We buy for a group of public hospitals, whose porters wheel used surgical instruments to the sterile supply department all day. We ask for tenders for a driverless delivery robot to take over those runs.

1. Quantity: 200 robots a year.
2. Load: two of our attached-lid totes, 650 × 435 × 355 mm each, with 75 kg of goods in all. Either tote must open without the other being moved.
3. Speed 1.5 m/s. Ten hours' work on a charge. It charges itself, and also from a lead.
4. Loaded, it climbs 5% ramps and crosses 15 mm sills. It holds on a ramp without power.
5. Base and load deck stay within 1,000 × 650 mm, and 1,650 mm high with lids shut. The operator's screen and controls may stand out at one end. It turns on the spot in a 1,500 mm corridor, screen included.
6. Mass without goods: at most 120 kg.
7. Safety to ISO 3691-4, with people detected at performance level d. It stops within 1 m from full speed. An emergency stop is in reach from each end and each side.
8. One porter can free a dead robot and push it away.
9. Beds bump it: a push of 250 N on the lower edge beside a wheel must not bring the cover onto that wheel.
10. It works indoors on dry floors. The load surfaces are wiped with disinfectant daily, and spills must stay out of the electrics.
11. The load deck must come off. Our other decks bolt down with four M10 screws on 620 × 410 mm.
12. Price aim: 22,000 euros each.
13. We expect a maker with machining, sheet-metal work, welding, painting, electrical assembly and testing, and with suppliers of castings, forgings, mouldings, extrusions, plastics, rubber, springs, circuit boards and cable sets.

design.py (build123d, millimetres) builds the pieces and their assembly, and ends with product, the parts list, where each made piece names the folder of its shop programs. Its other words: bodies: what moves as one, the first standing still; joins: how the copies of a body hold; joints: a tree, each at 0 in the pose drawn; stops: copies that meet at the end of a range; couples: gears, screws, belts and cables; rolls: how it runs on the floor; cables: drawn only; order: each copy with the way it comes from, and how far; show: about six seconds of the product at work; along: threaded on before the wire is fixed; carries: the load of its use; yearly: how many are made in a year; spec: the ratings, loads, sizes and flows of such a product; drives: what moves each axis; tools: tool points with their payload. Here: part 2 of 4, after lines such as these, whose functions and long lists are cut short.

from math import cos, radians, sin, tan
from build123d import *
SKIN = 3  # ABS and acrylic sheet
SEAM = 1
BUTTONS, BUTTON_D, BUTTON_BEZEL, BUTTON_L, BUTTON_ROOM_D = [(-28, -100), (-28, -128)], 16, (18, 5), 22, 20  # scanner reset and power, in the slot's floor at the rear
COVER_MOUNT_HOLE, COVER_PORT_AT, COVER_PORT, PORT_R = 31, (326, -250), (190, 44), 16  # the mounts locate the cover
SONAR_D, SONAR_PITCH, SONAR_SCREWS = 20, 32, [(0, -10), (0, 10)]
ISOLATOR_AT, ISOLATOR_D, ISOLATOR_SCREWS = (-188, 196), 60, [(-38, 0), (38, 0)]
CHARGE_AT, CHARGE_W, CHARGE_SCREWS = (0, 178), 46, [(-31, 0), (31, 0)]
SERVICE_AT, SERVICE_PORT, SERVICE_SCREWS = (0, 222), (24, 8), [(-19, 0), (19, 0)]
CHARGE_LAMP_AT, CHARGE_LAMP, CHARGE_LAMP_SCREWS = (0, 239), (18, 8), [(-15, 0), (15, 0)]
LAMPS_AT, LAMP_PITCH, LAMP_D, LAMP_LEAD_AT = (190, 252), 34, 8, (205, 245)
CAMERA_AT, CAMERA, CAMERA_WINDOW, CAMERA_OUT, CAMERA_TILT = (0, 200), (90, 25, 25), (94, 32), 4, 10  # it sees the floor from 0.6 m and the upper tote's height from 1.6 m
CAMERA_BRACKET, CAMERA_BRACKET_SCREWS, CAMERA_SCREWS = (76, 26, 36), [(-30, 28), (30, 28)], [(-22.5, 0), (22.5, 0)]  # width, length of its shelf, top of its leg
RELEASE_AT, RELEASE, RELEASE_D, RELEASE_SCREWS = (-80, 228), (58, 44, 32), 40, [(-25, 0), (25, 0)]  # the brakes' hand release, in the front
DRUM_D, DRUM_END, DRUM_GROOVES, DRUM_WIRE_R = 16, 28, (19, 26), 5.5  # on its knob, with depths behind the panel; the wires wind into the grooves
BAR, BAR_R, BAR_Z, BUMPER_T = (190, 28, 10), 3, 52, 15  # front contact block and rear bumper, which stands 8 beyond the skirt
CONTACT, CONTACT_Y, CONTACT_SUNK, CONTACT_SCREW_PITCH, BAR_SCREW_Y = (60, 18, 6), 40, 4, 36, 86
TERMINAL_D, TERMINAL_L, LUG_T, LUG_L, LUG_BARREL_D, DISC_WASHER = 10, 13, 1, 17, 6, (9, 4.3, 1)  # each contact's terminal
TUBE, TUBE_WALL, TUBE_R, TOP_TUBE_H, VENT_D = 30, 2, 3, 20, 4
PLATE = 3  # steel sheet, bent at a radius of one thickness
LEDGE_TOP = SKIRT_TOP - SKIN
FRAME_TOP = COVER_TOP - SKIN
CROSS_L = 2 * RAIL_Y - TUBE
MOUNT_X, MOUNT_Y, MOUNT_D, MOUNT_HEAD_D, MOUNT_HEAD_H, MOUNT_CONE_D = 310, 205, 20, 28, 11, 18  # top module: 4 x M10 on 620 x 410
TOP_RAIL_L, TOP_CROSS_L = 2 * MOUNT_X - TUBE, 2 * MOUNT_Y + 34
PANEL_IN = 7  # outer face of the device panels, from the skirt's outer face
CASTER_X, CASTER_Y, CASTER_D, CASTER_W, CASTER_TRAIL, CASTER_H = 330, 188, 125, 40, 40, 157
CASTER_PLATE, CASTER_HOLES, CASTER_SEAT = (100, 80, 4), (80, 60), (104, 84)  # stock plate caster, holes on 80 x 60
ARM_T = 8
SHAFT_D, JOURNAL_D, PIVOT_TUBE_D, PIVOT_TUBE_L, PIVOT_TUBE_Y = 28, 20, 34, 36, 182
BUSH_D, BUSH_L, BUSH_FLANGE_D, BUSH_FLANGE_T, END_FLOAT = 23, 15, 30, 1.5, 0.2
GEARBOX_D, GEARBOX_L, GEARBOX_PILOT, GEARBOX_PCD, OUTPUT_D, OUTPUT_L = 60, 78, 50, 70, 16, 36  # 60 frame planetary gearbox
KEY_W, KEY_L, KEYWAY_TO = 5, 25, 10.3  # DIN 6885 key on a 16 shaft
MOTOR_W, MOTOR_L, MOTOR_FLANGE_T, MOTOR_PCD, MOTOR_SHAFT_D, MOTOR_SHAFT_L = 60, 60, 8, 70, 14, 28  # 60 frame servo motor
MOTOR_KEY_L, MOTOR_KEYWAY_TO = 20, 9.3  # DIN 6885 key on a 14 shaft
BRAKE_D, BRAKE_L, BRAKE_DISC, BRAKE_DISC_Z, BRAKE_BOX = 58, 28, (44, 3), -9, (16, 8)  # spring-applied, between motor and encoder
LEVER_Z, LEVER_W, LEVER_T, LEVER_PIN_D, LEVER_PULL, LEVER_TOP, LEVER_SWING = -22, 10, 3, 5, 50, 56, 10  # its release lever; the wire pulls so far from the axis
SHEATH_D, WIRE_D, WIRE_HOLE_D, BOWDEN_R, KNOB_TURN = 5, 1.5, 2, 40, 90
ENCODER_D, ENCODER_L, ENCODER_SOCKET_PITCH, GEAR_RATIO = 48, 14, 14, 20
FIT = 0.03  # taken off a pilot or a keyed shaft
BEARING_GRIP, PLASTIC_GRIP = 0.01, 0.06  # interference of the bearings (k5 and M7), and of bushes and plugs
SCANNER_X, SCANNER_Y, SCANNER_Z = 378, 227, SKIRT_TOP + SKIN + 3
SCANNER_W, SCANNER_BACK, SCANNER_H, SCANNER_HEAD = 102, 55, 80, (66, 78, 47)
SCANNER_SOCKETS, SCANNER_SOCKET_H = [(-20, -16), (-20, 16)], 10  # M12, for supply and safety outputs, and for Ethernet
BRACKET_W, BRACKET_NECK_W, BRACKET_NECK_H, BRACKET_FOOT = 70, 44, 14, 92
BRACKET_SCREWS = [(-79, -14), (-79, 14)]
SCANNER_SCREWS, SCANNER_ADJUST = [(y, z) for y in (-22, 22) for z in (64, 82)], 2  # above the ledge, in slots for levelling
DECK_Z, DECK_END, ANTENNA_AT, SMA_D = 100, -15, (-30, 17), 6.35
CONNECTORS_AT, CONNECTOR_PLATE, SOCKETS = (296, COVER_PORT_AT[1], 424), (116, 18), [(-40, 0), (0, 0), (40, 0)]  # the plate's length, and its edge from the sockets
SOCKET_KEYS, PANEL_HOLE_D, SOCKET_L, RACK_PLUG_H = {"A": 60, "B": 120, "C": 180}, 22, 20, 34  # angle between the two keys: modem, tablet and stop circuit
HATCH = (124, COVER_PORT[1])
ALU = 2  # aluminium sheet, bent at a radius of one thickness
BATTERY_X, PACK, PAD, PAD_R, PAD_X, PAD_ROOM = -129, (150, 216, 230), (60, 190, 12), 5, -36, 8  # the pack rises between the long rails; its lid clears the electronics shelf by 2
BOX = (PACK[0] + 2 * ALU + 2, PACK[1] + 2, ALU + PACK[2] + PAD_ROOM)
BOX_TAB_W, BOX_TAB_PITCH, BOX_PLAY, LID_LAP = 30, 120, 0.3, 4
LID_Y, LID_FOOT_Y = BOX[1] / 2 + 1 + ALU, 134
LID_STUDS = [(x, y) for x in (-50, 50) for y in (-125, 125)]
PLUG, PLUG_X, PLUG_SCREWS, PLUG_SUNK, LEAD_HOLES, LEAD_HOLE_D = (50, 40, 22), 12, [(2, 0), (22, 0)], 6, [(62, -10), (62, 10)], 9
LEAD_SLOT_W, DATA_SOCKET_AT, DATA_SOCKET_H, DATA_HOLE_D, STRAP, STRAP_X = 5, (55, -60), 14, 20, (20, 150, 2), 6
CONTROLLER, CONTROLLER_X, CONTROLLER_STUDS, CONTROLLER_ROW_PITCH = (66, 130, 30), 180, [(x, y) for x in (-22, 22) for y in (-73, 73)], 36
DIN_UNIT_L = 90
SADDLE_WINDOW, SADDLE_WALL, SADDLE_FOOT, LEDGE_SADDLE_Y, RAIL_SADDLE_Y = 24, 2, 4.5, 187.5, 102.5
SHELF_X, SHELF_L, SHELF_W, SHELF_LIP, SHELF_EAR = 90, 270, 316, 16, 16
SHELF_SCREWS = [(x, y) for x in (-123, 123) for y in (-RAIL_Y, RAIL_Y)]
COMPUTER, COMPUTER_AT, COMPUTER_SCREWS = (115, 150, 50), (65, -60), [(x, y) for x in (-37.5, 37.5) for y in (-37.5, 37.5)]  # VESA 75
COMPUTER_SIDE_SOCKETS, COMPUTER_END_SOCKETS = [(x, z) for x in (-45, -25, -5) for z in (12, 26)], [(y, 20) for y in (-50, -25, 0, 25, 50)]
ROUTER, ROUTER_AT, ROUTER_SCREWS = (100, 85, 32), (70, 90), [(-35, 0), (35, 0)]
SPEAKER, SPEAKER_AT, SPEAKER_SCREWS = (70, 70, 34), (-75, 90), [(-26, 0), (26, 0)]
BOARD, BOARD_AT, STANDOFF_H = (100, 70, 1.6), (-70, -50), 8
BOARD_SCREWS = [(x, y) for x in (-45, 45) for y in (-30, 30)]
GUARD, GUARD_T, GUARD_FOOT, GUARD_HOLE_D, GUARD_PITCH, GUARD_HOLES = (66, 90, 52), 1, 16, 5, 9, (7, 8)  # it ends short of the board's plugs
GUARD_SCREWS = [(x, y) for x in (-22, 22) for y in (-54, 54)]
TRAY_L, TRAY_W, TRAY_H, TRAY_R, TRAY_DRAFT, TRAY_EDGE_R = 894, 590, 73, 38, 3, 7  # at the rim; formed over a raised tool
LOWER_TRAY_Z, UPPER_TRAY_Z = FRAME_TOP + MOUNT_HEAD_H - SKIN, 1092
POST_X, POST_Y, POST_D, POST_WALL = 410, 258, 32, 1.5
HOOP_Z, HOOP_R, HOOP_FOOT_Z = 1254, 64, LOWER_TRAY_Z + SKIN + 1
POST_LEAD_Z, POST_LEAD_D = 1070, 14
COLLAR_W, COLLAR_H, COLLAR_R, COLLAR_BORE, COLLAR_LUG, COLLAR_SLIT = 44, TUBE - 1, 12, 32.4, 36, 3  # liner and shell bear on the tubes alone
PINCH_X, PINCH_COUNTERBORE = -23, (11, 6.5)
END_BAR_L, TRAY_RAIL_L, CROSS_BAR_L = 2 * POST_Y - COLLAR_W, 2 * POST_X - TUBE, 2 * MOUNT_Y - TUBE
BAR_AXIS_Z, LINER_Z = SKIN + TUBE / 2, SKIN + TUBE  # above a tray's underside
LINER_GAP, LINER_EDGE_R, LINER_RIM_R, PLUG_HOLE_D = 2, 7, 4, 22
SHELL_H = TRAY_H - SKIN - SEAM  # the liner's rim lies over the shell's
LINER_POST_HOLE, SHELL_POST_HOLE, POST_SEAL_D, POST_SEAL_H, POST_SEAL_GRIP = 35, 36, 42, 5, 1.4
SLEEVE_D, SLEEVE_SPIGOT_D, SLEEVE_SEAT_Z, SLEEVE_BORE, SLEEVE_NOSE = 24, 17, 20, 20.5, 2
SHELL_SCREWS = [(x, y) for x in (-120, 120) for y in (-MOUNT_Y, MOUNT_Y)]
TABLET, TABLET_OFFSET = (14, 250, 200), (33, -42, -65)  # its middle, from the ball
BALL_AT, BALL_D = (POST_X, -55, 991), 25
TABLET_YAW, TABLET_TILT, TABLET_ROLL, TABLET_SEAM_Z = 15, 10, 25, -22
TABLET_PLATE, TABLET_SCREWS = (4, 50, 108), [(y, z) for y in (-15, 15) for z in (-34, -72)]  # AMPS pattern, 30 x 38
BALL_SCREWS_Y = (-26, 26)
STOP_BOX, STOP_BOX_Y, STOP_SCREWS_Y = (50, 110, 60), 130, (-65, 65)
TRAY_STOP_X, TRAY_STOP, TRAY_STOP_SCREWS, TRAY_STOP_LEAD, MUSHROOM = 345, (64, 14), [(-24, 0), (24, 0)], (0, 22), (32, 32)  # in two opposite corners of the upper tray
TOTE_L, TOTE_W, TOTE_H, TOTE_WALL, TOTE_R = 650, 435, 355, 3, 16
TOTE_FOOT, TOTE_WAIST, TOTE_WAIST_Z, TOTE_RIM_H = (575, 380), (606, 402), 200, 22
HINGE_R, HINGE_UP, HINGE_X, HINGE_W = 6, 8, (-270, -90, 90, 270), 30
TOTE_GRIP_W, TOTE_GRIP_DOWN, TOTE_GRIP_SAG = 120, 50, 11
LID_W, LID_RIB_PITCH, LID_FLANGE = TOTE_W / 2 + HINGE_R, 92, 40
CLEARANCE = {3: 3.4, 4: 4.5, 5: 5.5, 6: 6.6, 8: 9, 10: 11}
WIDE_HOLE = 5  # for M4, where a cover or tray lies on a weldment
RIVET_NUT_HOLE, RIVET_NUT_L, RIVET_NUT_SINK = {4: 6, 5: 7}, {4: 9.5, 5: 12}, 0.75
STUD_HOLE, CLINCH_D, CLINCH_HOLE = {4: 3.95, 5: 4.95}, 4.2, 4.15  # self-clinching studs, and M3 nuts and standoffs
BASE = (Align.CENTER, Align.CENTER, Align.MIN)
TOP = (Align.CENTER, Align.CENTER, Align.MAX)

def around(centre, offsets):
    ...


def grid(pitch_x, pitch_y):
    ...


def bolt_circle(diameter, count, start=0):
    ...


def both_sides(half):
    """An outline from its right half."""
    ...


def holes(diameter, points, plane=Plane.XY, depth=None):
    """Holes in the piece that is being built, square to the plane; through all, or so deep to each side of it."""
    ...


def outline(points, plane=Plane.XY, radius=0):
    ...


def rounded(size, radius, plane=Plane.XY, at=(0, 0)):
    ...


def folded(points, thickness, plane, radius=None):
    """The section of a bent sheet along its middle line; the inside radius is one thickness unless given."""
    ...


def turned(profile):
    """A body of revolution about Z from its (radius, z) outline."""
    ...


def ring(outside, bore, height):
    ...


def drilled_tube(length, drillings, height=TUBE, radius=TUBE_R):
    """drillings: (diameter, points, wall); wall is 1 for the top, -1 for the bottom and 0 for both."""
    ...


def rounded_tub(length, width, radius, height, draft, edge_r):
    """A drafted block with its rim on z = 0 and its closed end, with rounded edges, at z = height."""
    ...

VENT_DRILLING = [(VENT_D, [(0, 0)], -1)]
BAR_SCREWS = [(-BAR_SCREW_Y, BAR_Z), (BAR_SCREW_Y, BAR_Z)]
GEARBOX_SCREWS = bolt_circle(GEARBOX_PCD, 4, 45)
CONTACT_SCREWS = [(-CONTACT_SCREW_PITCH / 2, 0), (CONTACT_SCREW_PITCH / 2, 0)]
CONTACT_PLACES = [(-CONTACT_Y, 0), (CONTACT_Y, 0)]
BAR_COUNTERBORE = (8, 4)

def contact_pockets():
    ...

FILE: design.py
def make_contact_block():
    """Insulates the two dock contacts from the frame."""
    with BuildPart() as block:
        extrude(rounded(BAR, BAR_R), amount=BAR[2])
        extrude(Plane.XY.offset(BAR[2]) * contact_pockets(), amount=-CONTACT_SUNK, mode=Mode.SUBTRACT)
        holes(CLEARANCE[4], [p for place in CONTACT_PLACES for p in around(place, CONTACT_SCREWS)])
        holes(TERMINAL_D + 0.5, CONTACT_PLACES)
        with Locations(*[(y, 0, BAR[2]) for y, z in BAR_SCREWS]):
            CounterBoreHole(CLEARANCE[4] / 2, BAR_COUNTERBORE[0] / 2, BAR_COUNTERBORE[1])
    return block.part


def make_dock_contact():
    """Two screws hold it from behind; the third, in the middle, is its terminal."""
    with BuildPart() as pad:
        extrude(rounded(CONTACT, 4), amount=CONTACT[2])
        holes(4, [*CONTACT_SCREWS, (0, 0)])
    return pad.part


def make_contact_sleeve():
    """Passes freely through the block, so the lug is clamped to the contact through copper alone."""
    return ring(TERMINAL_D, CLEARANCE[4], TERMINAL_L)


# ---------------------------------------------------------------- brackets and sheet work inside
def corner_bracket(height, deck=False):
    """Stands on the ledge, across a corner of the slot. The neck passes between the diffusers."""
    web, foot = -SCANNER_BACK - PLATE / 2, PLATE / 2
    top = [(web, height - PLATE / 2), (DECK_END, height - PLATE / 2)] if deck else [(web, height)]
    with BuildPart() as bracket:
        extrude(folded([(-BRACKET_FOOT, foot), (web, foot), *top], PLATE, Plane.XZ), amount=BRACKET_W / 2, both=True)
        neck = both_sides([(BRACKET_NECK_W / 2, 0), (BRACKET_NECK_W / 2, BRACKET_NECK_H), (BRACKET_W / 2, BRACKET_NECK_H), (BRACKET_W / 2, height)])
        extrude(outline(neck, Plane.YZ), amount=BRACKET_FOOT, both=True, mode=Mode.INTERSECT)
        holes(CLEARANCE[5], BRACKET_SCREWS)
    return bracket.part


def make_scanner_bracket():
    with BuildPart() as bracket:
        add(corner_bracket(SCANNER_SCREWS[-1][1] + 12))
        with BuildSketch(Plane.YZ):
            with Locations(*SCANNER_SCREWS):
                SlotCenterToCenter(2 * SCANNER_ADJUST, CLEARANCE[5], rotation=90)
        extrude(amount=-BRACKET_FOOT, mode=Mode.SUBTRACT)
    return bracket.part


def make_antenna_bracket():
    with BuildPart() as bracket:
        add(corner_bracket(DECK_Z, deck=True))
        holes(6.6, [ANTENNA_AT])
    return bracket.part


def make_connector_plate():
    """An angle that is welded on the right end of the front top cross rail; its deck, on z = 0, lies recessed under the top cover's port."""
    length, edge = CONNECTOR_PLATE
    leg, top = -CONNECTORS_AT[1] - (TOP_CROSS_L + PLATE) / 2, FRAME_TOP - 1 - CONNECTORS_AT[2]
    with BuildPart() as plate:
        extrude(folded([(-edge, -PLATE / 2), (leg, -PLATE / 2), (leg, top)], PLATE, Plane.YZ), amount=length / 2, both=True)
        holes(PANEL_HOLE_D + 0.4, SOCKETS)
    return plate.part


CAMERA_SEAT = Pos(0, 0, CAMERA_OUT) * Rot(-CAMERA_TILT, 0, 0)  # the camera's face, from the back of the front panel; y is up
CAMERA_TOP = Pos(0, CAMERA[1] / 2, -CAMERA[2] / 2) * Rot(-90, 0, 0)  # the middle of the face that it hangs by


def make_camera_bracket():
    """Its leg is screwed to the back of the front panel; the camera hangs under its sloping shelf."""
    width, shelf, top = CAMERA_BRACKET
    tilt = radians(CAMERA_TILT)
    knee = (CAMERA[1] + PLATE) / 2 / cos(tilt) - (CAMERA_OUT + PLATE / 2) * tan(tilt)
    with BuildPart() as bracket:
        extrude(folded([(top, -PLATE / 2), (knee, -PLATE / 2), (knee - shelf * sin(tilt), -PLATE / 2 - shelf * cos(tilt))], PLATE, Plane.YZ), amount=width / 2, both=True)
        holes(3, CAMERA_BRACKET_SCREWS)
        holes(CLEARANCE[3], CAMERA_SCREWS, Plane(CAMERA_SEAT * CAMERA_TOP), 2 * PLATE)
    return bracket.part


def make_battery_box():
    """Floor and two ends; four tabs stand in the lid's slots."""
    end, top = (BOX[0] - ALU) / 2, BOX[2] - BOX_PLAY
    with BuildPart() as box:
        extrude(folded([(-end, top), (-end, ALU / 2), (end, ALU / 2), (end, top)], ALU, Plane.XZ), amount=BOX[1] / 2, both=True)
        with Locations((0, 0, top)), GridLocations(2 * end, BOX_TAB_PITCH, 2, 2):
            Box(ALU, BOX_TAB_W, ALU + BOX_PLAY, align=BASE)
    return box.part


def hat_section(half_width, height, foot, thickness):
    side, low, high = half_width - thickness / 2, thickness / 2, height - thickness / 2
    return folded(both_sides([(foot, low), (side, low), (side, high)]), thickness, Plane.YZ)


def make_battery_lid():
    """Closes the box's top and sides, and presses the pack down through the pad. The pack's leads slip in from its edge, so their connector stays on them."""
    with BuildPart() as lid:
        extrude(hat_section(LID_Y, BOX[2] + ALU, LID_FOOT_Y, ALU), amount=BOX[0] / 2 + LID_LAP, both=True)
        with Locations((0, 0, BOX[2])), GridLocations(BOX[0] - ALU, BOX_TAB_PITCH, 2, 2):
            Box(ALU + BOX_PLAY, BOX_TAB_W + BOX_PLAY, ALU, align=BASE, mode=Mode.SUBTRACT)
        holes(CLEARANCE[5] + 0.5, LID_STUDS)
        holes(LEAD_HOLE_D, LEAD_HOLES)
        with Locations(*[(x, y, BOX[2]) for x, y in LEAD_HOLES]):
            Box(BOX[0] / 2, LEAD_SLOT_W, ALU, align=(Align.MIN, Align.CENTER, Align.MIN), mode=Mode.SUBTRACT)
        holes(DATA_HOLE_D, [DATA_SOCKET_AT])
        holes(CLINCH_HOLE, PLUG_SCREWS)
    return lid.part


def make_battery_pad():
    """Drawn free; the lid squeezes it by a third."""
    with BuildPart() as pad:
        extrude(rounded(PAD, PAD_R), amount=PAD[2])
    return pad.part


DEVICE_SCREWS = around(COMPUTER_AT, COMPUTER_SCREWS) + around(ROUTER_AT, ROUTER_SCREWS) + around(SPEAKER_AT, SPEAKER_SCREWS)


def make_electronics_shelf():
    """Lies on the long rails; its lips are bent down between them."""
    lip = (SHELF_L - ALU) / 2
    with BuildPart() as shelf:
        extrude(folded([(-lip, -SHELF_LIP), (-lip, ALU / 2), (lip, ALU / 2), (lip, -SHELF_LIP)], ALU, Plane.XZ), amount=CROSS_L / 2 - 4, both=True)
        Box(SHELF_L - 4 * ALU, SHELF_W, ALU, align=BASE)
        with Locations(*SHELF_SCREWS):
            Box(SHELF_EAR, SHELF_EAR, ALU, align=BASE)
        holes(WIDE_HOLE, SHELF_SCREWS)
        holes(CLEARANCE[4], DEVICE_SCREWS)
        holes(CLINCH_HOLE, around(BOARD_AT, BOARD_SCREWS + GUARD_SCREWS))
    return shelf.part


def make_board_guard():
    with BuildPart() as guard:
        extrude(hat_section(GUARD[1] / 2, GUARD[2], GUARD[1] / 2 + GUARD_FOOT, GUARD_T), amount=GUARD[0] / 2, both=True)
        with GridLocations(GUARD_PITCH, GUARD_PITCH, *GUARD_HOLES):
            Hole(GUARD_HOLE_D / 2)
        holes(CLEARANCE[3], GUARD_SCREWS)
    return guard.part


def make_interface_board():
    with BuildPart() as board:
        Box(*BOARD, align=BASE)
        holes(3.2, BOARD_SCREWS)
    return board.part


# ---------------------------------------------------------------- rack
POSTS = grid(2 * POST_X, 2 * POST_Y)
MOUNTS = grid(2 * MOUNT_X, 2 * MOUNT_Y)
CONSOLE_SCREWS_Y = [BALL_AT[1] + y for y in BALL_SCREWS_Y] + [STOP_BOX_Y + y for y in STOP_SCREWS_Y]
ADAPTER_RAIL_DRILLING = [(RIVET_NUT_HOLE[4], [(x, 0) for x, y in SHELL_SCREWS if y > 0], -1), *VENT_DRILLING]
SLEEVE_DRILLING = [(d, [(-MOUNT_X, 0), (MOUNT_X, 0)], wall) for d, wall in ((SLEEVE_D, 1), (SLEEVE_SPIGOT_D, -1))]  # drilled in the welded frame
TRAY_RAIL_DRILLING = [*ADAPTER_RAIL_DRILLING, (RIVET_NUT_HOLE[4], around((TRAY_STOP_X, 0), TRAY_STOP_SCREWS), 1)]
CONSOLE_BAR_DRILLING = [(RIVET_NUT_HOLE[4], [(y, 0) for y in CONSOLE_SCREWS_Y], -1), *VENT_DRILLING]


def make_tray_rail():
    return drilled_tube(TRAY_RAIL_L, TRAY_RAIL_DRILLING, radius=0)


def make_adapter_rail():
    return drilled_tube(TRAY_RAIL_L, ADAPTER_RAIL_DRILLING + SLEEVE_DRILLING, radius=0)


def make_end_bar():
    return drilled_tube(END_BAR_L, VENT_DRILLING, radius=0)


def make_console_bar():
    return drilled_tube(END_BAR_L, CONSOLE_BAR_DRILLING, radius=0)


def make_cross_bar():
    return drilled_tube(CROSS_BAR_L, VENT_DRILLING, radius=0)


def make_post_collar():
    """Slit through its lug; an M6 screw across the slit draws it tight on the post."""
    length = COLLAR_W / 2 + COLLAR_LUG
    side = Plane((PINCH_X, COLLAR_W / 2, 0), z_dir=(0, 1, 0))
    with BuildPart() as collar:
        extrude(rounded((length, COLLAR_W), COLLAR_R, at=(length / 2 - COLLAR_LUG, 0)), amount=COLLAR_H / 2, both=True)
        Hole(COLLAR_BORE / 2)
        chamfer(collar.edges().filter_by(GeomType.CIRCLE).filter_by(lambda e: e.radius > COLLAR_R + 1), 0.5)
        Box(COLLAR_LUG, COLLAR_SLIT, COLLAR_H, align=(Align.MAX, Align.CENTER, Align.CENTER), mode=Mode.SUBTRACT)
        holes(6, [(0, 0)], side)
        with Locations(side):
            CounterBoreHole(CLEARANCE[6] / 2, PINCH_COUNTERBORE[0] / 2, PINCH_COUNTERBORE[1], COLLAR_W / 2)
    return collar.part


def make_bolt_sleeve():
    """Dropped into the adapter rail, and kept there by the liner. Its shoulder clamps the rail's floor to the mount, and its nose enters the cone."""
    spigot, outside, bore, floor = SLEEVE_SPIGOT_D / 2 - 0.1, SLEEVE_D / 2 - 0.1, CLEARANCE[10] / 2, SKIN + TUBE_WALL
    return turned([
        (bore, SKIN - SLEEVE_NOSE), (spigot - SLEEVE_NOSE, SKIN - SLEEVE_NOSE), (spigot, SKIN), (spigot, floor), (outside, floor), (outside, LINER_Z),
        (SLEEVE_BORE / 2, LINER_Z), (SLEEVE_BORE / 2, SLEEVE_SEAT_Z), (bore, SLEEVE_SEAT_Z)])


HOOP_H = HOOP_Z - HOOP_FOOT_Z


def make_rear_hoop():
    """Two posts and a handle, bent from one tube."""
    with BuildPart() as hoop:
        with BuildLine(Plane.YZ) as path:
            FilletPolyline((-POST_Y, 0), (-POST_Y, HOOP_H), (POST_Y, HOOP_H), (POST_Y, 0), radius=HOOP_R)
        with BuildSketch():
            with Locations((0, -POST_Y)):
                Circle(POST_D / 2)
                Circle(POST_D / 2 - POST_WALL, mode=Mode.SUBTRACT)
        sweep(path=path.line)
    return hoop.part


def make_front_hoop():
    """The tablet's and the stop box's cables rise in its right post."""
    with BuildPart() as hoop:
        add(make_rear_hoop())
        holes(POST_LEAD_D, [(0, POST_LEAD_Z - HOOP_FOOT_Z)], Plane.XZ.offset(POST_Y - POST_D / 2), POST_D / 2)
    return hoop.part


def tray_form(inset=0, floor=0, edge_r=TRAY_EDGE_R):
    """A tray's body, inset from the shell's outside, from its floor up to the rim."""
    with BuildPart() as form:
        body = rounded_tub(TRAY_L - 2 * inset, TRAY_W - 2 * inset, TRAY_R - inset, floor - TRAY_H, TRAY_DRAFT, edge_r)
        with Locations((0, 0, TRAY_H)):
            add(body)
    return form.part


def shell_room():
    return tray_form(SKIN, SKIN, TRAY_EDGE_R - SKIN)


def liner_rim(grow=0):
    return rounded((TRAY_L + 2 * grow, TRAY_W + 2 * grow), TRAY_R + grow, Plane.XY.offset(TRAY_H))


def liner_room():
    """What a liner holds, and a ledge that lies on its rim."""
    with BuildPart() as room:
        add(tray_form(2 * SKIN + LINER_GAP, LINER_Z + SKIN, LINER_EDGE_R - SKIN))
        extrude(liner_rim(6), amount=SKIN, taper=-3)
        fillet(room.faces().filter_by(Plane.XY).sort_by(Axis.Z)[1].inner_wires()[0].edges(), LINER_RIM_R)
    return room.part


def rack_port():
    return rounded(COVER_PORT, PORT_R, at=COVER_PORT_AT)


def hatch(grow=0, z=0):
    return rounded([side + 2 * grow for side in HATCH], PORT_R + grow, Plane.XY.offset(z), CONNECTORS_AT[:2])


def at_tray_stops(points):
    """The points of a pattern at the rear right and at the front left stop."""
    return [(s * x, s * y) for s in (-1, 1) for x, y in around((TRAY_STOP_X, MOUNT_Y), points)]


TRAY_GROMMETS = [(TRAY_STOP_X, y) for x, y in at_tray_stops([TRAY_STOP_LEAD])]
LOWER_SHELL_HOLES = [(MOUNT_HEAD_D + 6, MOUNTS), (WIDE_HOLE, SHELL_SCREWS)]
UPPER_SHELL_HOLES = [(SHELL_POST_HOLE, POSTS), (LEAD_HOLE_D, TRAY_GROMMETS), (WIDE_HOLE, SHELL_SCREWS + [(POST_X, y) for y in CONSOLE_SCREWS_Y])]
UPPER_LINER_HOLES = [(LINER_POST_HOLE, POSTS), (LEAD_HOLE_D, at_tray_stops([TRAY_STOP_LEAD])), (WIDE_HOLE, at_tray_stops(TRAY_STOP_SCREWS))]
LOWER_LINER_HOLES = [(LINER_POST_HOLE, POSTS), (PLUG_HOLE_D, MOUNTS)]


def tray_shell(drillings):
    with BuildPart() as shell:
        add(tray_form())
        add(shell_room(), mode=Mode.SUBTRACT)
        split(bisect_by=Plane.XY.offset(SHELL_H), keep=Keep.BOTTOM)
        for diameter, points in drillings:
            holes(diameter, points)
    return shell.part


def tray_liner(drillings):
    """A basin whose rim covers the gap to the shell; seals, plugs and the stops' bases close each hole in its floor."""
    with BuildPart() as liner:
        add(tray_form(SKIN + LINER_GAP, LINER_Z, LINER_EDGE_R))
        extrude(liner_rim(), amount=-SKIN)
        fillet(liner.faces().filter_by(Plane.XY).sort_by(Axis.Z)[1].inner_wires()[0].edges(), LINER_RIM_R / 2)
        add(liner_room(), mode=Mode.SUBTRACT)
        for diameter, points in drillings:
            holes(diameter, points)
    return liner.part


def make_lower_tray_shell():
    with BuildPart() as shell:
        add(tray_shell(LOWER_SHELL_HOLES))
        extrude(rack_port(), amount=SKIN, mode=Mode.SUBTRACT)
    return shell.part


def make_upper_tray_shell():
    return tray_shell(UPPER_SHELL_HOLES)


def make_lower_liner():
    with BuildPart() as liner:
        add(tray_liner(LOWER_LINER_HOLES))
        extrude(hatch(z=LINER_Z), amount=SKIN, mode=Mode.SUBTRACT)
    return liner.part


def make_upper_liner():
    return tray_liner(UPPER_LINER_HOLES)


# ---------------------------------------------------------------- bought: fasteners and bearings
def headed_screw(d, length, head, socket, socket_top):
    with BuildPart() as screw:
        add(turned([(0, -length), (0.4 * d, -length), (d / 2, 0.1 * d - length), (d / 2, head[0][1]), *head, (0, socket_top)]))
        with BuildSketch(Plane.XY.offset(socket_top)):
            RegularPolygon(socket / 2, 6, major_radius=False)
        extrude(amount=-0.35 * d, mode=Mode.SUBTRACT)
    return screw.part


def make_cap_screw(d, length):
    head, socket = {3: (5.5, 2.5), 4: (7, 3), 5: (8.5, 4), 6: (10, 5), 8: (13, 6), 10: (16, 8)}[d]
    return headed_screw(d, length, [(head / 2, 0), (head / 2, 0.9 * d), (0.45 * head, d)], socket, d)


def make_button_screw(d, length):
    head, socket, high = *{3: (5.7, 2), 4: (7.6, 2.5), 5: (9.5, 3), 6: (10.5, 4)}[d], 0.55 * d
    return headed_screw(d, length, [(head / 2, 0), (head / 2, 0.15 * high), (0.45 * head, 0.4 * high), (0.65 * socket, high)], socket, high)


def make_gearbox_screw():
    return headed_screw(5, 16, [(2.5, -3.1), (5.6, 0)], 3, 0)


def hexagon(across, height, plane=Plane.XY):
    with BuildPart() as body:
        with BuildSketch(plane):
            RegularPolygon(across / 2, 6, major_radius=False)
        extrude(amount=height)
    return body.part


def make_caster_bolt():
    with BuildPart() as bolt:
        add(hexagon(13, 5.3))
        Cylinder(4, CASTER_PLATE[2] + ARM_T, align=TOP)
    return bolt.part


def make_lock_nut(d):
    across, height, overall = {4: (7, 3.2, 5), 5: (8, 4.7, 6.2), 8: (13, 6.8, 9.2)}[d]
    with BuildPart() as nut:
        add(hexagon(across, height))
        Cylinder(0.45 * across, overall, align=BASE)
        Hole(d / 2)
    return nut.part


def make_stud(d):
    return turned([(0, 0), (d / 2, 0), (d / 2, 12 - 0.12 * d), (0.38 * d, 12), (0, 12)])


def make_clinch_nut():
    return turned([(1.5, -0.9), (CLINCH_D / 2, -0.9), (CLINCH_D / 2, 0), (3.15, 0), (3.15, 1.5), (1.5, 1.5)])


def make_rivet_nut(d, wall):
    """As set, with its bulge behind the wall; z = 0 is the wall's face."""
    shank, length, mouth = RIVET_NUT_HOLE[d] / 2, RIVET_NUT_L[d], d / 2 + 0.25
    return turned([
        (d / 2, -length), (shank, -length), (shank, -wall - 1.2), (shank + 1, -wall - 1.2), (shank + 1, -wall), (shank, -wall), (shank, -RIVET_NUT_SINK),
        (shank + RIVET_NUT_SINK, 0), (mouth, 0), (mouth, 1.5 * d - length), (d / 2, 1.5 * d - length)])


def make_panel_nut(d):
    with BuildPart() as nut:
        add(hexagon(d + 3, 3))
        Hole(d / 2)
    return nut.part


def make_ring_lug():
    """Its barrel points along X."""
    with BuildPart() as lug:
        Cylinder(TERMINAL_D / 2, LUG_T, align=BASE)
        Box(LUG_L, LUG_BARREL_D / 2, LUG_T, align=(Align.MIN, Align.CENTER, Align.MIN))
        with BuildSketch(Plane.YZ.offset(LUG_L)):
            with Locations((0, LUG_BARREL_D / 2 + 0.2)):
                Circle(LUG_BARREL_D / 2)
        extrude(amount=-10)
        Hole(DISC_WASHER[1] / 2)
    return lug.part


def make_circlip(outside, bore, thickness):
    with BuildPart() as clip:
        add(ring(outside, bore, thickness))
        Box(outside, 4, 3 * thickness, align=(Align.MAX, Align.CENTER, Align.CENTER), mode=Mode.SUBTRACT)
    return clip.part


def make_pivot_bush():
    bore, outside = JOURNAL_D / 2 + 0.02, (BUSH_D + PLASTIC_GRIP) / 2
    return turned([(bore, -BUSH_L), (outside, -BUSH_L), (outside, 0), (BUSH_FLANGE_D / 2, 0), (BUSH_FLANGE_D / 2, BUSH_FLANGE_T), (bore, BUSH_FLANGE_T)])


def make_cable_saddle():
    """The cables run along X, and are laid in through the slit."""
    outside = SADDLE_WINDOW + 2 * SADDLE_WALL
    window = Plane.YZ.shift_origin((0, 0, SADDLE_FOOT + SADDLE_WINDOW / 2))
    with BuildPart() as saddle:
        extrude(rounded((outside, outside), 3), amount=SADDLE_FOOT)
        extrude(rounded((outside, outside), 4, window), amount=4, both=True)
        extrude(rounded((SADDLE_WINDOW, SADDLE_WINDOW), 2, window), amount=4, both=True, mode=Mode.SUBTRACT)
        with Locations((0, 0, SADDLE_FOOT + SADDLE_WINDOW)):
            Box(outside, 1, SADDLE_WALL, align=BASE, mode=Mode.SUBTRACT)
    return saddle.part


def make_grommet(hole, bore, wall):
    """The panel lies between z = -wall and z = 0."""
    lip = hole / 2 + 1.5
    return turned([(bore / 2, -wall - 1.5), (hole / 2, -wall - 1.5), (hole / 2 + 0.6, -wall), (hole / 2, -wall), (hole / 2, 0), (lip, 0), (lip, 1.5), (bore / 2, 1.5)])


def make_post_grommet():
    neck = (POST_LEAD_D + PLASTIC_GRIP) / 2
    return turned([(5.5, -5), (neck, -5), (neck, 0), (neck + 1.5, 0), (neck + 1.5, 1.5), (5.5, 1.5)])


def make_hole_plug():
    """Two barbed ribs grip the liner's hole."""
    core, rib = PLUG_HOLE_D / 2 - 0.3, PLUG_HOLE_D / 2 + 0.4
    return turned([(0, -SKIN), (core, -SKIN), (rib, -2), (core, -1.8), (rib, -0.8), (core, -0.6), (core, 0), (rib + 2, 0), (rib + 1, 1), (0, 1)])


def make_hatch_plug():
    """Its wall grips in the liner's hatch, and its lip seals on the floor."""
    with BuildPart() as plug:
        extrude(hatch(3), amount=1.5)
        extrude(hatch(0.2), amount=-SKIN)
        extrude(hatch(-2), amount=-SKIN, mode=Mode.SUBTRACT)
    return plug.part


def make_post_seal():
    """Drawn free; the post stretches it."""
    bore = (POST_D - POST_SEAL_GRIP) / 2
    return turned([(bore, 0), (POST_SEAL_D / 2, 0), (POST_SEAL_D / 2, 2), (bore + 2, POST_SEAL_H), (bore, POST_SEAL_H)])


# ---------------------------------------------------------------- bought: gearmotor, with the gearbox's face on z = 0
MOTOR_FACE, MOTOR_BACK = -GEARBOX_L, -GEARBOX_L - MOTOR_L
ENCODER_FACE = MOTOR_BACK - BRAKE_L
MOTOR_SCREWS = bolt_circle(MOTOR_PCD, 4, 45)
CARRIER_Z, INPUT_BEARING_Z = -38, -60


def make_gearbox_housing():
    with BuildPart() as housing:
        Cylinder(GEARBOX_D / 2 - 0.5, GEARBOX_L - 14, align=TOP)
        extrude(rounded((GEARBOX_D + 2, GEARBOX_D + 2), 5), amount=-12)
        extrude(rounded((MOTOR_W, MOTOR_W), 4, Plane.XY.offset(MOTOR_FACE)), amount=14)
        Cylinder((GEARBOX_PILOT - FIT) / 2, 5, align=BASE)
        Hole(OUTPUT_D / 2 + 0.05)
        with Locations((0, 0, -16)):
            Cylinder(25, GEARBOX_L, align=TOP, mode=Mode.SUBTRACT)
        with Locations((0, 0, INPUT_BEARING_Z)):  # the input's bearing, which locates it
            add(turned([(14.05, -6), (25, -6), (25, 6), (14.05, 6), (14.05, 2.05), (18.05, 2.05), (18.05, -2.05), (14.05, -2.05)]))
        holes(5, GEARBOX_SCREWS, depth=10)
        holes(4, MOTOR_SCREWS, Plane.XY.offset(MOTOR_FACE), 10)
    return housing.part


def make_gearbox_output():
    """Planet carrier and output shaft, with its key."""
    stub = (OUTPUT_D - FIT) / 2
    with BuildPart() as shaft:
        add(turned([(0, CARRIER_Z + 12), (7, CARRIER_Z + 12), (7, CARRIER_Z), (24, CARRIER_Z), (24, -16.2), (stub, -16.2), (stub, OUTPUT_L - 1), (stub - 1, OUTPUT_L), (0, OUTPUT_L)]))
        with BuildSketch(Plane.YZ):
            with Locations((0, OUTPUT_L - 2 - KEY_L / 2)):
                SlotOverall(KEY_L, KEY_W - 0.02, rotation=90)
        extrude(amount=KEYWAY_TO - 0.3)
    return shaft.part

def make_gearbox_input():
    """Sun gear, with the hub that takes the motor's keyed shaft."""
    bore, bore_end = MOTOR_SHAFT_D / 2, MOTOR_FACE + MOTOR_SHAFT_L + 1
    with BuildPart() as sun:
        add(turned([(0, bore_end), (bore, bore_end), (bore, MOTOR_FACE + 6), (14, MOTOR_FACE + 6), (14, CARRIER_Z - 0.5), (6.9, CARRIER_Z - 0.5), (6.9, CARRIER_Z + 11.5), (0, CARRIER_Z + 11.5)]))
        with Locations((0, 0, INPUT_BEARING_Z - 2)):
            add(ring(36, 27, 4))
        with Locations((0, 0, bore_end)):
            Box(MOTOR_KEYWAY_TO, KEY_W, MOTOR_SHAFT_L, align=(Align.MIN, Align.CENTER, Align.MAX), mode=Mode.SUBTRACT)
    return sun.part


def make_motor_stator():
    with BuildPart() as stator:
        with Locations((0, 0, MOTOR_FACE)):
            Cylinder(MOTOR_W / 2 - 0.5, MOTOR_L, align=TOP)
            Cylinder(25 - FIT / 2, 3, align=BASE)  # pilot
        extrude(rounded((MOTOR_W, MOTOR_W), 4, Plane.XY.offset(MOTOR_FACE)), amount=-MOTOR_FLANGE_T)
        holes(MOTOR_SHAFT_D + 0.1, [(0, 0)], Plane.XY.offset(MOTOR_FACE))
        holes(CLEARANCE[4], MOTOR_SCREWS, Plane.XY.offset(MOTOR_FACE))
        with Locations((0, 0, MOTOR_BACK + MOTOR_L / 2)):
            Cylinder(16, MOTOR_L - 20, mode=Mode.SUBTRACT)
        with Locations((MOTOR_W / 2 + 2, 0, MOTOR_BACK + 24)):
            Box(12, 16, 22)  # power socket
    return stator.part


def make_motor_rotor():
    """Rotor, with its key in front and the encoder's disc behind."""
    shaft, tip = (MOTOR_SHAFT_D - FIT) / 2, MOTOR_FACE + MOTOR_SHAFT_L
    with BuildPart() as rotor:
        add(turned([(0, ENCODER_FACE - 7), (16, ENCODER_FACE - 7), (16, ENCODER_FACE - 6), (shaft, ENCODER_FACE - 6), (shaft, MOTOR_BACK + 10.2), (15.5, MOTOR_BACK + 10.2),
                    (15.5, MOTOR_FACE - 10.2), (shaft, MOTOR_FACE - 10.2), (shaft, tip - 1), (shaft - 1, tip), (0, tip)]))
        with BuildSketch(Plane.YZ):
            with Locations((0, tip - 2 - MOTOR_KEY_L / 2)):
                SlotOverall(MOTOR_KEY_L, KEY_W - 0.02, rotation=90)
        extrude(amount=MOTOR_KEYWAY_TO - 0.3)
    return rotor.part


LEVER_AXIS = Plane.YZ.shift_origin((0, 0, LEVER_Z))
YOKE = BRAKE_D / 2 + 0.5  # half the inside of the lever's yoke


def make_motor_brake():
    """Springs clamp the disc until the coil or the lever lifts them. It bears on z = 0; y is up."""
    with BuildPart() as brake:
        Cylinder(BRAKE_D / 2, BRAKE_L, align=TOP)
        Box(BRAKE_BOX[0], LEVER_TOP, BRAKE_BOX[1], align=(Align.CENTER, Align.MIN, Align.MAX))  # the coil's socket, and the stop for the release cable's sheath
        with BuildSketch(LEVER_AXIS):
            Circle(LEVER_PIN_D / 2)
        extrude(amount=YOKE + LEVER_T, both=True)
        Hole(MOTOR_SHAFT_D / 2 + 0.05)
        holes(BRAKE_DISC[0] + 2, [(0, 0)], Plane.XY.offset(BRAKE_DISC_Z + BRAKE_DISC[1] / 2), BRAKE_DISC[1] / 2 + 0.1)
        holes(WIRE_HOLE_D, [(0, LEVER_PULL)])
    return brake.part


def make_brake_lever():
    """A yoke on the brake's two pins, with a tongue for the wire."""
    side, top = YOKE + LEVER_T / 2, YOKE + 2 * LEVER_T
    with BuildPart() as lever:
        extrude(folded([(-side, -LEVER_W / 2), (-side, top), (side, top), (side, -LEVER_W / 2)], LEVER_T, Plane.XY.offset(LEVER_Z)), amount=LEVER_W / 2, both=True)
        with Locations((0, top, LEVER_Z)):
            Box(LEVER_W, LEVER_TOP - top, LEVER_T, align=(Align.CENTER, Align.MIN, Align.CENTER))
        holes(LEVER_PIN_D + 0.1, [(0, 0)], LEVER_AXIS)
    return lever.part


def make_encoder():
    with BuildPart() as encoder:
        with Locations((0, 0, ENCODER_FACE)):
            Cylinder(ENCODER_D / 2, ENCODER_L, align=TOP)
            Cylinder(18, ENCODER_L - 5, align=TOP, mode=Mode.SUBTRACT)
        with Locations((ENCODER_D / 2, 0, ENCODER_FACE - ENCODER_L / 2)), GridLocations(0, ENCODER_SOCKET_PITCH, 1, 2):
            Box(12, 10, 10)  # sockets for the controller and for the safety module
    return encoder.part


# ---------------------------------------------------------------- bought: caster, on the floor under its swivel
CROWN_Z, CROWN_T, FORK_GAP, FORK_T = 135, 9, CASTER_W + 3, 4
CASTER_AXLE = Plane((-CASTER_TRAIL, 0, CASTER_D / 2), x_dir=(1, 0, 0), z_dir=(0, 1, 0))


def make_caster_plate():
    under = CASTER_H - CASTER_PLATE[2]
    with BuildPart() as plate:
        extrude(rounded(CASTER_PLATE, 8, Plane.XY.offset(under)), amount=CASTER_PLATE[2])
        holes(CLEARANCE[8], grid(*CASTER_HOLES), Plane.XY.offset(under))
        add(turned([(0, CROWN_Z - 4), (14, CROWN_Z - 4), (14, CROWN_Z - 0.1), (8, CROWN_Z - 0.1), (8, CROWN_Z + CROWN_T + 0.1), (34, CROWN_Z + CROWN_T + 0.1), (34, under - 3), (28, under), (0, under)]))
    return plate.part


def make_caster_fork():
    with BuildPart() as fork:
        with Locations((0, 0, CROWN_Z)):
            Cylinder(36, CROWN_T, align=BASE)
        leg = outline([(-CASTER_TRAIL - 16, CASTER_D / 2 - 14), (-CASTER_TRAIL + 12, CASTER_D / 2 - 14), (24, CROWN_Z - 14), (24, CROWN_Z + 6), (-25, CROWN_Z + 6)], Plane.XZ, 5)
        for s in (1, -1):
            extrude(Pos(0, s * (FORK_GAP + FORK_T) / 2) * leg, amount=FORK_T / 2, both=True)
            add(hexagon(17, s * 6, CASTER_AXLE.offset(s * (FORK_GAP / 2 + FORK_T))))
        with Locations(CASTER_AXLE):
            Cylinder(6, FORK_GAP + 2 * FORK_T)
        holes(16.1, [(0, 0)], Plane.XY.offset(CROWN_Z), CROWN_T)
    return fork.part


def make_caster_wheel():
    boss, rim, web = FORK_GAP / 2 - 0.2, CASTER_W / 2, CASTER_W / 2 - 8
    half = [(6.05, boss), (16, boss), (18, web), (37, web), (39, rim), (44, rim)]
    return turned([*half, *[(r, -z) for r, z in reversed(half)]])


def make_caster_tyre():
    with BuildPart() as tyre:
        Cylinder(CASTER_D / 2, CASTER_W)
        fillet(tyre.edges().filter_by(GeomType.CIRCLE), 8)
        Hole(44)
    return tyre.part


# ---------------------------------------------------------------- bought: panel devices, which bear on z = 0 and look along +z
NOSE = PANEL_IN + PLATE  # from a panel's back to the skirt's face


def panel_device(size, screws, nose, nose_length):
    with BuildPart() as device:
        extrude(rounded(size, 3), amount=-size[2])
        holes(3, screws, depth=6)
        extrude(nose, amount=nose_length)
    return device.part


def make_sonar():
    with BuildSketch() as transducers:
        with GridLocations(SONAR_PITCH, 0, 2, 1):
            Circle(SONAR_D / 2)
    with BuildPart() as sonar:
        add(panel_device((58, 28, 14), SONAR_SCREWS, transducers.sketch, NOSE))
        with Locations((0, 0, NOSE)), GridLocations(SONAR_PITCH, 0, 2, 1):
            Hole(SONAR_D / 2 - 2, 1.5)
    return sonar.part


KNOB_DEPTH = 15  # of a knob's shaft, behind the panel


def knob_housing(size, screws, collar_d, body=None):
    with BuildSketch() as collar:
        Circle(collar_d / 2)
    with BuildPart() as housing:
        add(panel_device(size, screws, collar.sketch, 1))
        if body:
            extrude(rounded(body, 8), amount=-body[2])
        holes(10.1, [(0, 0)], depth=KNOB_DEPTH + 1)
        holes(17, [(0, 0)], Plane.XY.offset(2 - KNOB_DEPTH), 2.2)
    return housing.part


def flush_knob(d, grip):
    """It lies flush with the skirt, out of the way of a knock."""
    with BuildPart() as knob:
        add(turned([(0, -KNOB_DEPTH), (8, -KNOB_DEPTH), (8, 4 - KNOB_DEPTH), (5, 4 - KNOB_DEPTH), (5, 1.2), (d / 2, 1.2), (d / 2, NOSE - 1), (d / 2 - 1, NOSE), (0, NOSE)]))
        for s in (1, -1):
            extrude(rounded(grip, grip[0] / 2 - 1, Plane.XY.offset(NOSE), (s * (grip[0] - 2), 0)), amount=-7, mode=Mode.SUBTRACT)  # finger grips
    return knob.part


def make_isolator():
    return knob_housing((86, 58, 8), ISOLATOR_SCREWS, 40, (62, 58, 46))


def make_isolator_knob():
    return flush_knob(ISOLATOR_D, (14, 36))


def make_brake_release():
    """Both wires come in from below. A quarter turn of the knob draws them 9, and drops into a detent; a switch tells the safety module."""
    with BuildPart() as release:
        add(knob_housing(RELEASE, RELEASE_SCREWS, 28))
        with Locations((0, 0, -KNOB_DEPTH)):
            Cylinder(DRUM_D / 2 + 0.5, DRUM_END - KNOB_DEPTH + 0.2, align=TOP, mode=Mode.SUBTRACT)
        holes(WIRE_HOLE_D, [(-DRUM_WIRE_R, -depth) for depth in DRUM_GROOVES], Plane.XZ.offset(RELEASE[1] / 2), RELEASE[1] / 2)
    return release.part


def make_brake_release_knob():
    with BuildPart() as knob:
        add(flush_knob(RELEASE_D, (11, 22)))
        with Locations((0, 0, -KNOB_DEPTH)):
            Cylinder(DRUM_D / 2, DRUM_END - KNOB_DEPTH, align=TOP)
        groove = ring(DRUM_D + 2, 2 * DRUM_WIRE_R - WIRE_D, WIRE_HOLE_D)
        with Locations(*[(0, 0, -depth - WIRE_HOLE_D / 2) for depth in DRUM_GROOVES]):
            add(groove, mode=Mode.SUBTRACT)
    return knob.part


def make_charge_socket():
    with BuildPart() as socket:
        add(panel_device((72, 48, 8), CHARGE_SCREWS, rounded((CHARGE_W, CHARGE_W), 8), NOSE))
        Cylinder(18, 30, align=TOP)
        holes(30, [(0, 0)], Plane.XY.offset(NOSE), 4)
        holes(6, [(-7, 0), (7, 0)], Plane.XY.offset(NOSE), 16)
        holes(3, [(0, -9)], Plane.XY.offset(NOSE), 16)  # pilot contact
    return socket.part


def make_charge_lamp():
    return panel_device((38, 12, 12), CHARGE_LAMP_SCREWS, rounded(CHARGE_LAMP, 3.9), NOSE + 0.5)


def make_service_port():
    with BuildPart() as port:
        add(panel_device((48, 14, 20), SERVICE_SCREWS, rounded(SERVICE_PORT, 3.9), NOSE))
        extrude(rounded((12.5, 5), 0.5, Plane.XY.offset(NOSE)), amount=-9, mode=Mode.SUBTRACT)  # USB type A
    return port.part


def make_depth_camera():
    with BuildPart() as camera:
        extrude(rounded(CAMERA, 8), amount=-CAMERA[2])
        holes(9, [(-32, 0), (-12, 0), (18, 0), (33, 0)], depth=1)
        holes(3, CAMERA_SCREWS, Plane(CAMERA_TOP), 6)
    return camera.part


def make_status_lamps():
    """Three lamps on a strip that is stuck to the rear panel's outer face."""
    with BuildPart() as lamps:
        with Locations((0, -4)):
            Box(2 * LAMP_PITCH + 14, 20, 3, align=BASE)
        with GridLocations(LAMP_PITCH, 0, 3, 1):
            Cylinder(LAMP_D / 2, PANEL_IN + 0.5, align=BASE)
    return lamps.part


def make_led_strip(start, end):
    """Stuck on z = 0; it shines down."""
    with BuildPart() as strip:
        with Locations((0, (start + end) / 2)):
            Box(10, end - start, 1, align=TOP)
            with GridLocations(0, 25, 1, (end - start) // 25):
                Box(5, 5, 2.2, align=TOP)
    return strip.part


def make_push_button():
    bezel, high = BUTTON_BEZEL[0] / 2, BUTTON_BEZEL[1]
    return turned([(0, -BUTTON_L), (6, -BUTTON_L), (6, -14), (BUTTON_D / 2, -14), (BUTTON_D / 2, 0), (bezel, 0), (bezel, high - 0.5), (bezel - 0.5, high), (7, high), (7, high + 0.5), (0, high + 0.5)])


def coding_keys(coding, width):
    """The two keys of a rack socket, or the grooves for them in its plug."""
    with BuildSketch() as keys:
        with PolarLocations(7, 2, angular_range=SOCKET_KEYS[coding], endpoint=True):
            Rectangle(width, width)
    return keys.sketch


def make_rack_socket(coding):
    with BuildPart() as socket:
        add(turned([(0, -SOCKET_L), (PANEL_HOLE_D / 2, -SOCKET_L), (PANEL_HOLE_D / 2, 0), (13, 0), (13, 2), (7, 2), (7, -10), (0, -10)]))
        extrude(coding_keys(coding, 2), amount=-10)
    return socket.part


def make_rack_plug(coding):
    with BuildPart() as plug:
        add(turned([(0, -10), (7 + PLASTIC_GRIP / 2, -10), (7 + PLASTIC_GRIP / 2, 2), (9, 2), (9, RACK_PLUG_H - 6), (5, RACK_PLUG_H), (0, RACK_PLUG_H)]))
        extrude(coding_keys(coding, 2.4), amount=-10, mode=Mode.SUBTRACT)
    return plug.part


def make_antenna():
    return turned([(0, -10), (SMA_D / 2, -10), (SMA_D / 2, 0), (5, 0), (5, 24), (4, 26), (3, 66), (0, 68)])


def make_antenna_nut():
    with BuildPart() as nut:
        add(hexagon(8, 2))
        Hole(SMA_D / 2)
    return nut.part


def make_scanner_body():
    """It hangs head down; the origin is under the head."""
    with BuildPart() as body:
        with BuildSketch(Plane.XY.offset(SCANNER_HEAD[2])):
            Circle(SCANNER_W / 2)
            Rectangle(SCANNER_BACK, SCANNER_W, align=(Align.MAX, Align.CENTER))
        extrude(amount=SCANNER_H - SCANNER_HEAD[2])
        with Locations(*[(x, y, SCANNER_H) for x, y in SCANNER_SOCKETS]):
            Cylinder(6, SCANNER_SOCKET_H, align=BASE)
        holes(5, [(y, z + LEDGE_TOP - SCANNER_Z) for y, z in SCANNER_SCREWS], Plane.YZ.offset(-SCANNER_BACK), 9)
    return body.part


def make_scanner_head():
    low, high, height = SCANNER_HEAD
    return turned([(0, 0), (low / 2 + 1, 0), (low / 2 + 1, 7), (low / 2, 7), (high / 2, height - 6), (high / 2 + 4, height - 6), (high / 2 + 4, height), (0, height)])


# ---------------------------------------------------------------- bought: supply and control
def make_battery_pack():
    with BuildPart() as pack:
        Box(*PACK, align=BASE)
        fillet(pack.edges(), 4)
        with Locations((*DATA_SOCKET_AT, PACK[2])):
            Cylinder(6, DATA_SOCKET_H, align=BASE)
        # a strap handle, which lies flat and slides in its two anchors
        with Locations((STRAP_X, 0, PACK[2] + STRAP[2])):
            Box(*STRAP, align=BASE)
        with Locations((STRAP_X, 0, PACK[2])), GridLocations(0, STRAP[1], 1, 2):
            Box(STRAP[0], STRAP[0], 3 * STRAP[2], align=BASE)
    return pack.part


def plug_body(leads):
    """leads: 1 or -1, the end along X at which the leads enter between the grip ribs."""
    with BuildPart() as body:
        for s in (1, -1):
            extrude(rounded((PLUG[1] / 2 + 4, PLUG[2]), 6, Plane.YZ, (s * (PLUG[1] / 4 - 2), PLUG[2] / 2)), amount=PLUG[0] / 2, both=True)
        with Locations((leads * PLUG[0] / 4, 0, PLUG[2] / 2)), GridLocations(6, 0, 4, 1):
            Box(2, PLUG[1] + 2, PLUG[2] - 12)
    return body.part


def make_battery_socket():
    with BuildPart() as socket:
        add(plug_body(1))
        with Locations(*[(x - PLUG_X, y, PLUG[2]) for x, y in PLUG_SCREWS]):
            CounterBoreHole(CLEARANCE[3] / 2, 3.2, PLUG_SUNK)
        with Locations((-PLUG[0] / 2, 0, PLUG[2] / 2)):
            Box(20, 28, 10, mode=Mode.SUBTRACT)
    return socket.part


def make_battery_plug():
    with BuildPart() as plug:
        add(plug_body(-1))
        with Locations((PLUG[0] / 2, 0, PLUG[2] / 2)):
            Box(20, 28 + PLASTIC_GRIP, 10 + PLASTIC_GRIP)
    return plug.part


def make_motor_controller():
    with BuildPart() as controller:
        extrude(rounded((CONTROLLER[0], CONTROLLER[1] + 30), 4), amount=3)
        extrude(rounded(CONTROLLER, 3), amount=CONTROLLER[2])
        holes(CLEARANCE[4], CONTROLLER_STUDS)
        with Locations((0, 0, CONTROLLER[2])), GridLocations(CONTROLLER_ROW_PITCH, 0, 2, 1):
            Box(14, CONTROLLER[1] - 14, 7, align=BASE)  # terminal rows
    return controller.part


def make_din_rail(length, screws_y):
    with BuildPart() as rail:
        extrude(outline(both_sides([(13.5, 0), (13.5, 6.5), (17.5, 6.5), (17.5, 7.5), (12.5, 7.5), (12.5, 1)]), Plane.XZ), amount=length / 2, both=True)
        holes(CLEARANCE[4], [(0, y) for y in screws_y])
    return rail.part


def make_din_unit(width, shoulder, height, lever=False, length=DIN_UNIT_L):
    """A stepped housing with the clip that snaps under the rail's lips; the rail's underside is on z = 0."""
    with BuildPart() as unit:
        profile = [(17.5, 7.5), (17.5, 6.5), (16.8, 6.5), (18.5, 4), (length / 2, 4), (length / 2, shoulder), (22.5, shoulder), (22.5, height)]
        extrude(outline(both_sides(profile), Plane.XZ), amount=width / 2 - 0.2, both=True)
        with Locations((0, 0, height)):
            Box(*((8, width - 6, 10) if lever else (30, width - 8, 2)), align=BASE)
    return unit.part


def cased(size, screws):
    with BuildPart() as case:
        extrude(rounded(size, 5), amount=size[2])
        if screws:
            holes(4, screws, depth=8)
    return case.part


def make_computer():
    with BuildPart() as computer:
        add(cased(COMPUTER, COMPUTER_SCREWS))
        with Locations((0, 0, COMPUTER[2])), GridLocations(0, 10, 1, 13):
            Box(COMPUTER[0], 5, 8, align=TOP, mode=Mode.SUBTRACT)  # cooling fins
        # its sockets face the open sides of the shelf
        with Locations(*[(x, -COMPUTER[1] / 2, z) for x, z in COMPUTER_SIDE_SOCKETS]):
            Box(16, 4, 10)
        with Locations(*[(COMPUTER[0] / 2, y, z) for y, z in COMPUTER_END_SOCKETS]):
            Box(4, 16, 10)
    return computer.part


def make_router():
    with BuildPart() as router:
        add(cased(ROUTER, ROUTER_SCREWS))
        with Locations((-ROUTER[0] / 2, 0, 15)), GridLocations(0, 20, 1, 4):
            Box(4, 16, 14)  # Ethernet sockets
    return router.part


def make_loudspeaker():
    with BuildPart() as speaker:
        add(cased(SPEAKER, SPEAKER_SCREWS))
        with Locations((0, 0, SPEAKER[2])):
            Cone(10, 29, 10, align=TOP, mode=Mode.SUBTRACT)
    return speaker.part


# ---------------------------------------------------------------- bought: tablet, its mount and the emergency stops
TABLET_TURN = Rot(0, 0, TABLET_YAW) * Rot(0, -TABLET_TILT, 0) * Rot(-TABLET_ROLL, 0, 0)
TABLET_BACK = TABLET_OFFSET[0] - TABLET[0] / 2  # from the ball
STEM_H = UPPER_TRAY_Z - BALL_AT[2]
EAR_T = 4


def make_ball_socket():
    """The mount's fixed part, about the ball's centre: foot, stem, socket and clamp knob."""
    with BuildPart() as mount:
        extrude(rounded((28, 68), 8, Plane.XY.offset(STEM_H)), amount=-EAR_T)
        Cylinder(12, STEM_H, align=BASE)
        with Locations(TABLET_TURN * Rot(0, 90, 0)):
            with Locations((0, 0, -17)):
                Cylinder(19, 23, align=BASE)
            with Locations((0, 0, -27)):
                Cylinder(12, 10, align=BASE)
        Sphere(BALL_D / 2 - 0.02, mode=Mode.SUBTRACT)  # the knob has drawn the socket tight on the ball
        with Locations(TABLET_TURN * Rot(0, 90, 0) * Pos(0, 0, 6)):
            Cylinder(19, 12, align=BASE, mode=Mode.SUBTRACT)
        holes(CLEARANCE[4], [(0, y) for y in BALL_SCREWS_Y], Plane.XY.offset(STEM_H), EAR_T)
    return mount.part


def make_ball_plate():
    with BuildPart() as plate:
        Sphere(BALL_D / 2)
        Cylinder(5, TABLET_BACK, rotation=(0, 90, 0), align=BASE)
        extrude(rounded(TABLET_PLATE[1:], 6, Plane.YZ.offset(TABLET_BACK), (0, 23 - TABLET_PLATE[2] / 2)), amount=-TABLET_PLATE[0])
        holes(CLEARANCE[4], TABLET_SCREWS, Plane.YZ)
    return plate.part


TABLET_TAPS = [(y - TABLET_OFFSET[1], z - TABLET_OFFSET[2]) for y, z in TABLET_SCREWS]
GLASS = (TABLET[1] - 24, TABLET[2] - 24)


def make_tablet():
    with BuildPart() as tablet:
        extrude(rounded(TABLET[1:], 6, Plane.YZ), amount=TABLET[0] / 2, both=True)
        extrude(rounded([side + 2 for side in GLASS], 3, Plane.YZ.offset(TABLET[0] / 2)), amount=-1, mode=Mode.SUBTRACT)
        with Locations((-TABLET[0] / 2, 0, TABLET_SEAM_Z)):
            Box(SEAM, TABLET[1], 2 * SEAM, align=(Align.MIN, Align.CENTER, Align.CENTER), mode=Mode.SUBTRACT)  # seam of the back cover
        holes(4, TABLET_TAPS, Plane.YZ.offset(-TABLET[0] / 2), 8)
    return tablet.part


def make_tablet_glass():
    with BuildPart() as glass:
        extrude(rounded(GLASS, 2, Plane.YZ.offset(TABLET[0] / 2)), amount=-1)
    return glass.part


def make_stop_box():
    with BuildPart() as box:
        extrude(rounded(STOP_BOX, 6), amount=-STOP_BOX[2])
        extrude(rounded((24, STOP_BOX[1] + 36), 6), amount=-EAR_T)
        holes(CLEARANCE[4], [(0, y) for y in STOP_SCREWS_Y])
    return box.part


def make_stop_button():
    return turned([(0, 0), (14, 0), (14, 14), (20, 16), (20, 24), (14, 28), (0, 29)])


def make_tray_stop():
    """A flat base with its gasket; the lead leaves it underneath."""
    d, high = TRAY_STOP
    with BuildPart() as base:
        add(turned([(0, 0), (d / 2, 0), (d / 2, high - 2), (d / 2 - 2, high), (0, high)]))
        with Locations(*[(*p, high) for p in TRAY_STOP_SCREWS]):
            CounterBoreHole(CLEARANCE[4] / 2, 4.5, high - EAR_T)
    return base.part


def make_tray_stop_button():
    cap, high = MUSHROOM[0] / 2, MUSHROOM[1]
    return turned([(0, 0), (11, 0), (11, high - 14), (cap, high - 12), (cap, high - 4), (11, high - 1), (0, high)])


def make_reset_button():
    return turned([(0, 0), (14, 0), (14, 9), (11, 9), (11, 11), (0, 11)])


# ---------------------------------------------------------------- bought: tote
def make_tote():
    """Tapered body with a stacking step, label panels, hand grips and hinge lugs."""
    neck_z = TOTE_H - TOTE_RIM_H
    step, neck = (TOTE_WAIST[0] + 8, TOTE_WAIST[1] + 8), (TOTE_L - 20, TOTE_W - 14)

    def section(size, z, wall=0):
        return rounded((size[0] - 2 * wall, size[1] - 2 * wall), TOTE_R - wall, Plane.XY.offset(z))

    with BuildPart() as tote:
        loft([section(TOTE_FOOT, 0), section(TOTE_WAIST, TOTE_WAIST_Z)])
        loft([section(step, TOTE_WAIST_Z), section(neck, neck_z)])
        extrude(section((TOTE_L, TOTE_W), neck_z), amount=TOTE_RIM_H)
        # pilasters on the long sides and on the ends
        for k, plane, width, places in ((1, Plane.YZ, 86, (-172, 0, 172)), (0, Plane.XZ, 80, (-102, 102))):
            for place in places:
                extrude(outline(both_sides([(TOTE_FOOT[k] / 2 + 4, 0), (step[k] / 2, TOTE_WAIST_Z)]), plane.offset(place)), amount=width / 2, both=True)
        # label panels, and the arched grip between them under a row of ribs
        with Locations((0, 0, TOTE_WAIST_Z)), GridLocations(0, 226, 1, 2):
            Box(TOTE_L - 4, 108, neck_z - TOTE_WAIST_Z - 14, align=BASE)
        with BuildSketch(Plane.YZ):
            with BuildLine():
                SagittaArc(*[(s * TOTE_GRIP_W / 2, TOTE_H - TOTE_GRIP_DOWN) for s in (1, -1)], TOTE_GRIP_SAG)
            trace(line_width=8)
        extrude(amount=TOTE_L / 2, both=True)
        with Locations((0, 0, neck_z - 14)), GridLocations(0, 44, 1, 8):
            Box(TOTE_L - 6, 3, 14, align=BASE)
        loft([section(TOTE_FOOT, TOTE_WALL, TOTE_WALL), section(TOTE_WAIST, TOTE_WAIST_Z + TOTE_WALL, TOTE_WALL)], mode=Mode.SUBTRACT)
        loft([section(step, TOTE_WAIST_Z + TOTE_WALL, TOTE_WALL), section(neck, TOTE_H, TOTE_WALL)], mode=Mode.SUBTRACT)
        for x in HINGE_X:
            with BuildSketch(Plane.YZ.offset(x)):
                with Locations((LID_W, TOTE_H + HINGE_UP)):
                    Circle(HINGE_R)
                    with Locations((-3, -10)):
                        Rectangle(10, 16)
                    Circle(2.75, mode=Mode.SUBTRACT)
                mirror(about=Plane.YZ)
            extrude(amount=HINGE_W / 2, both=True)
    return tote.part
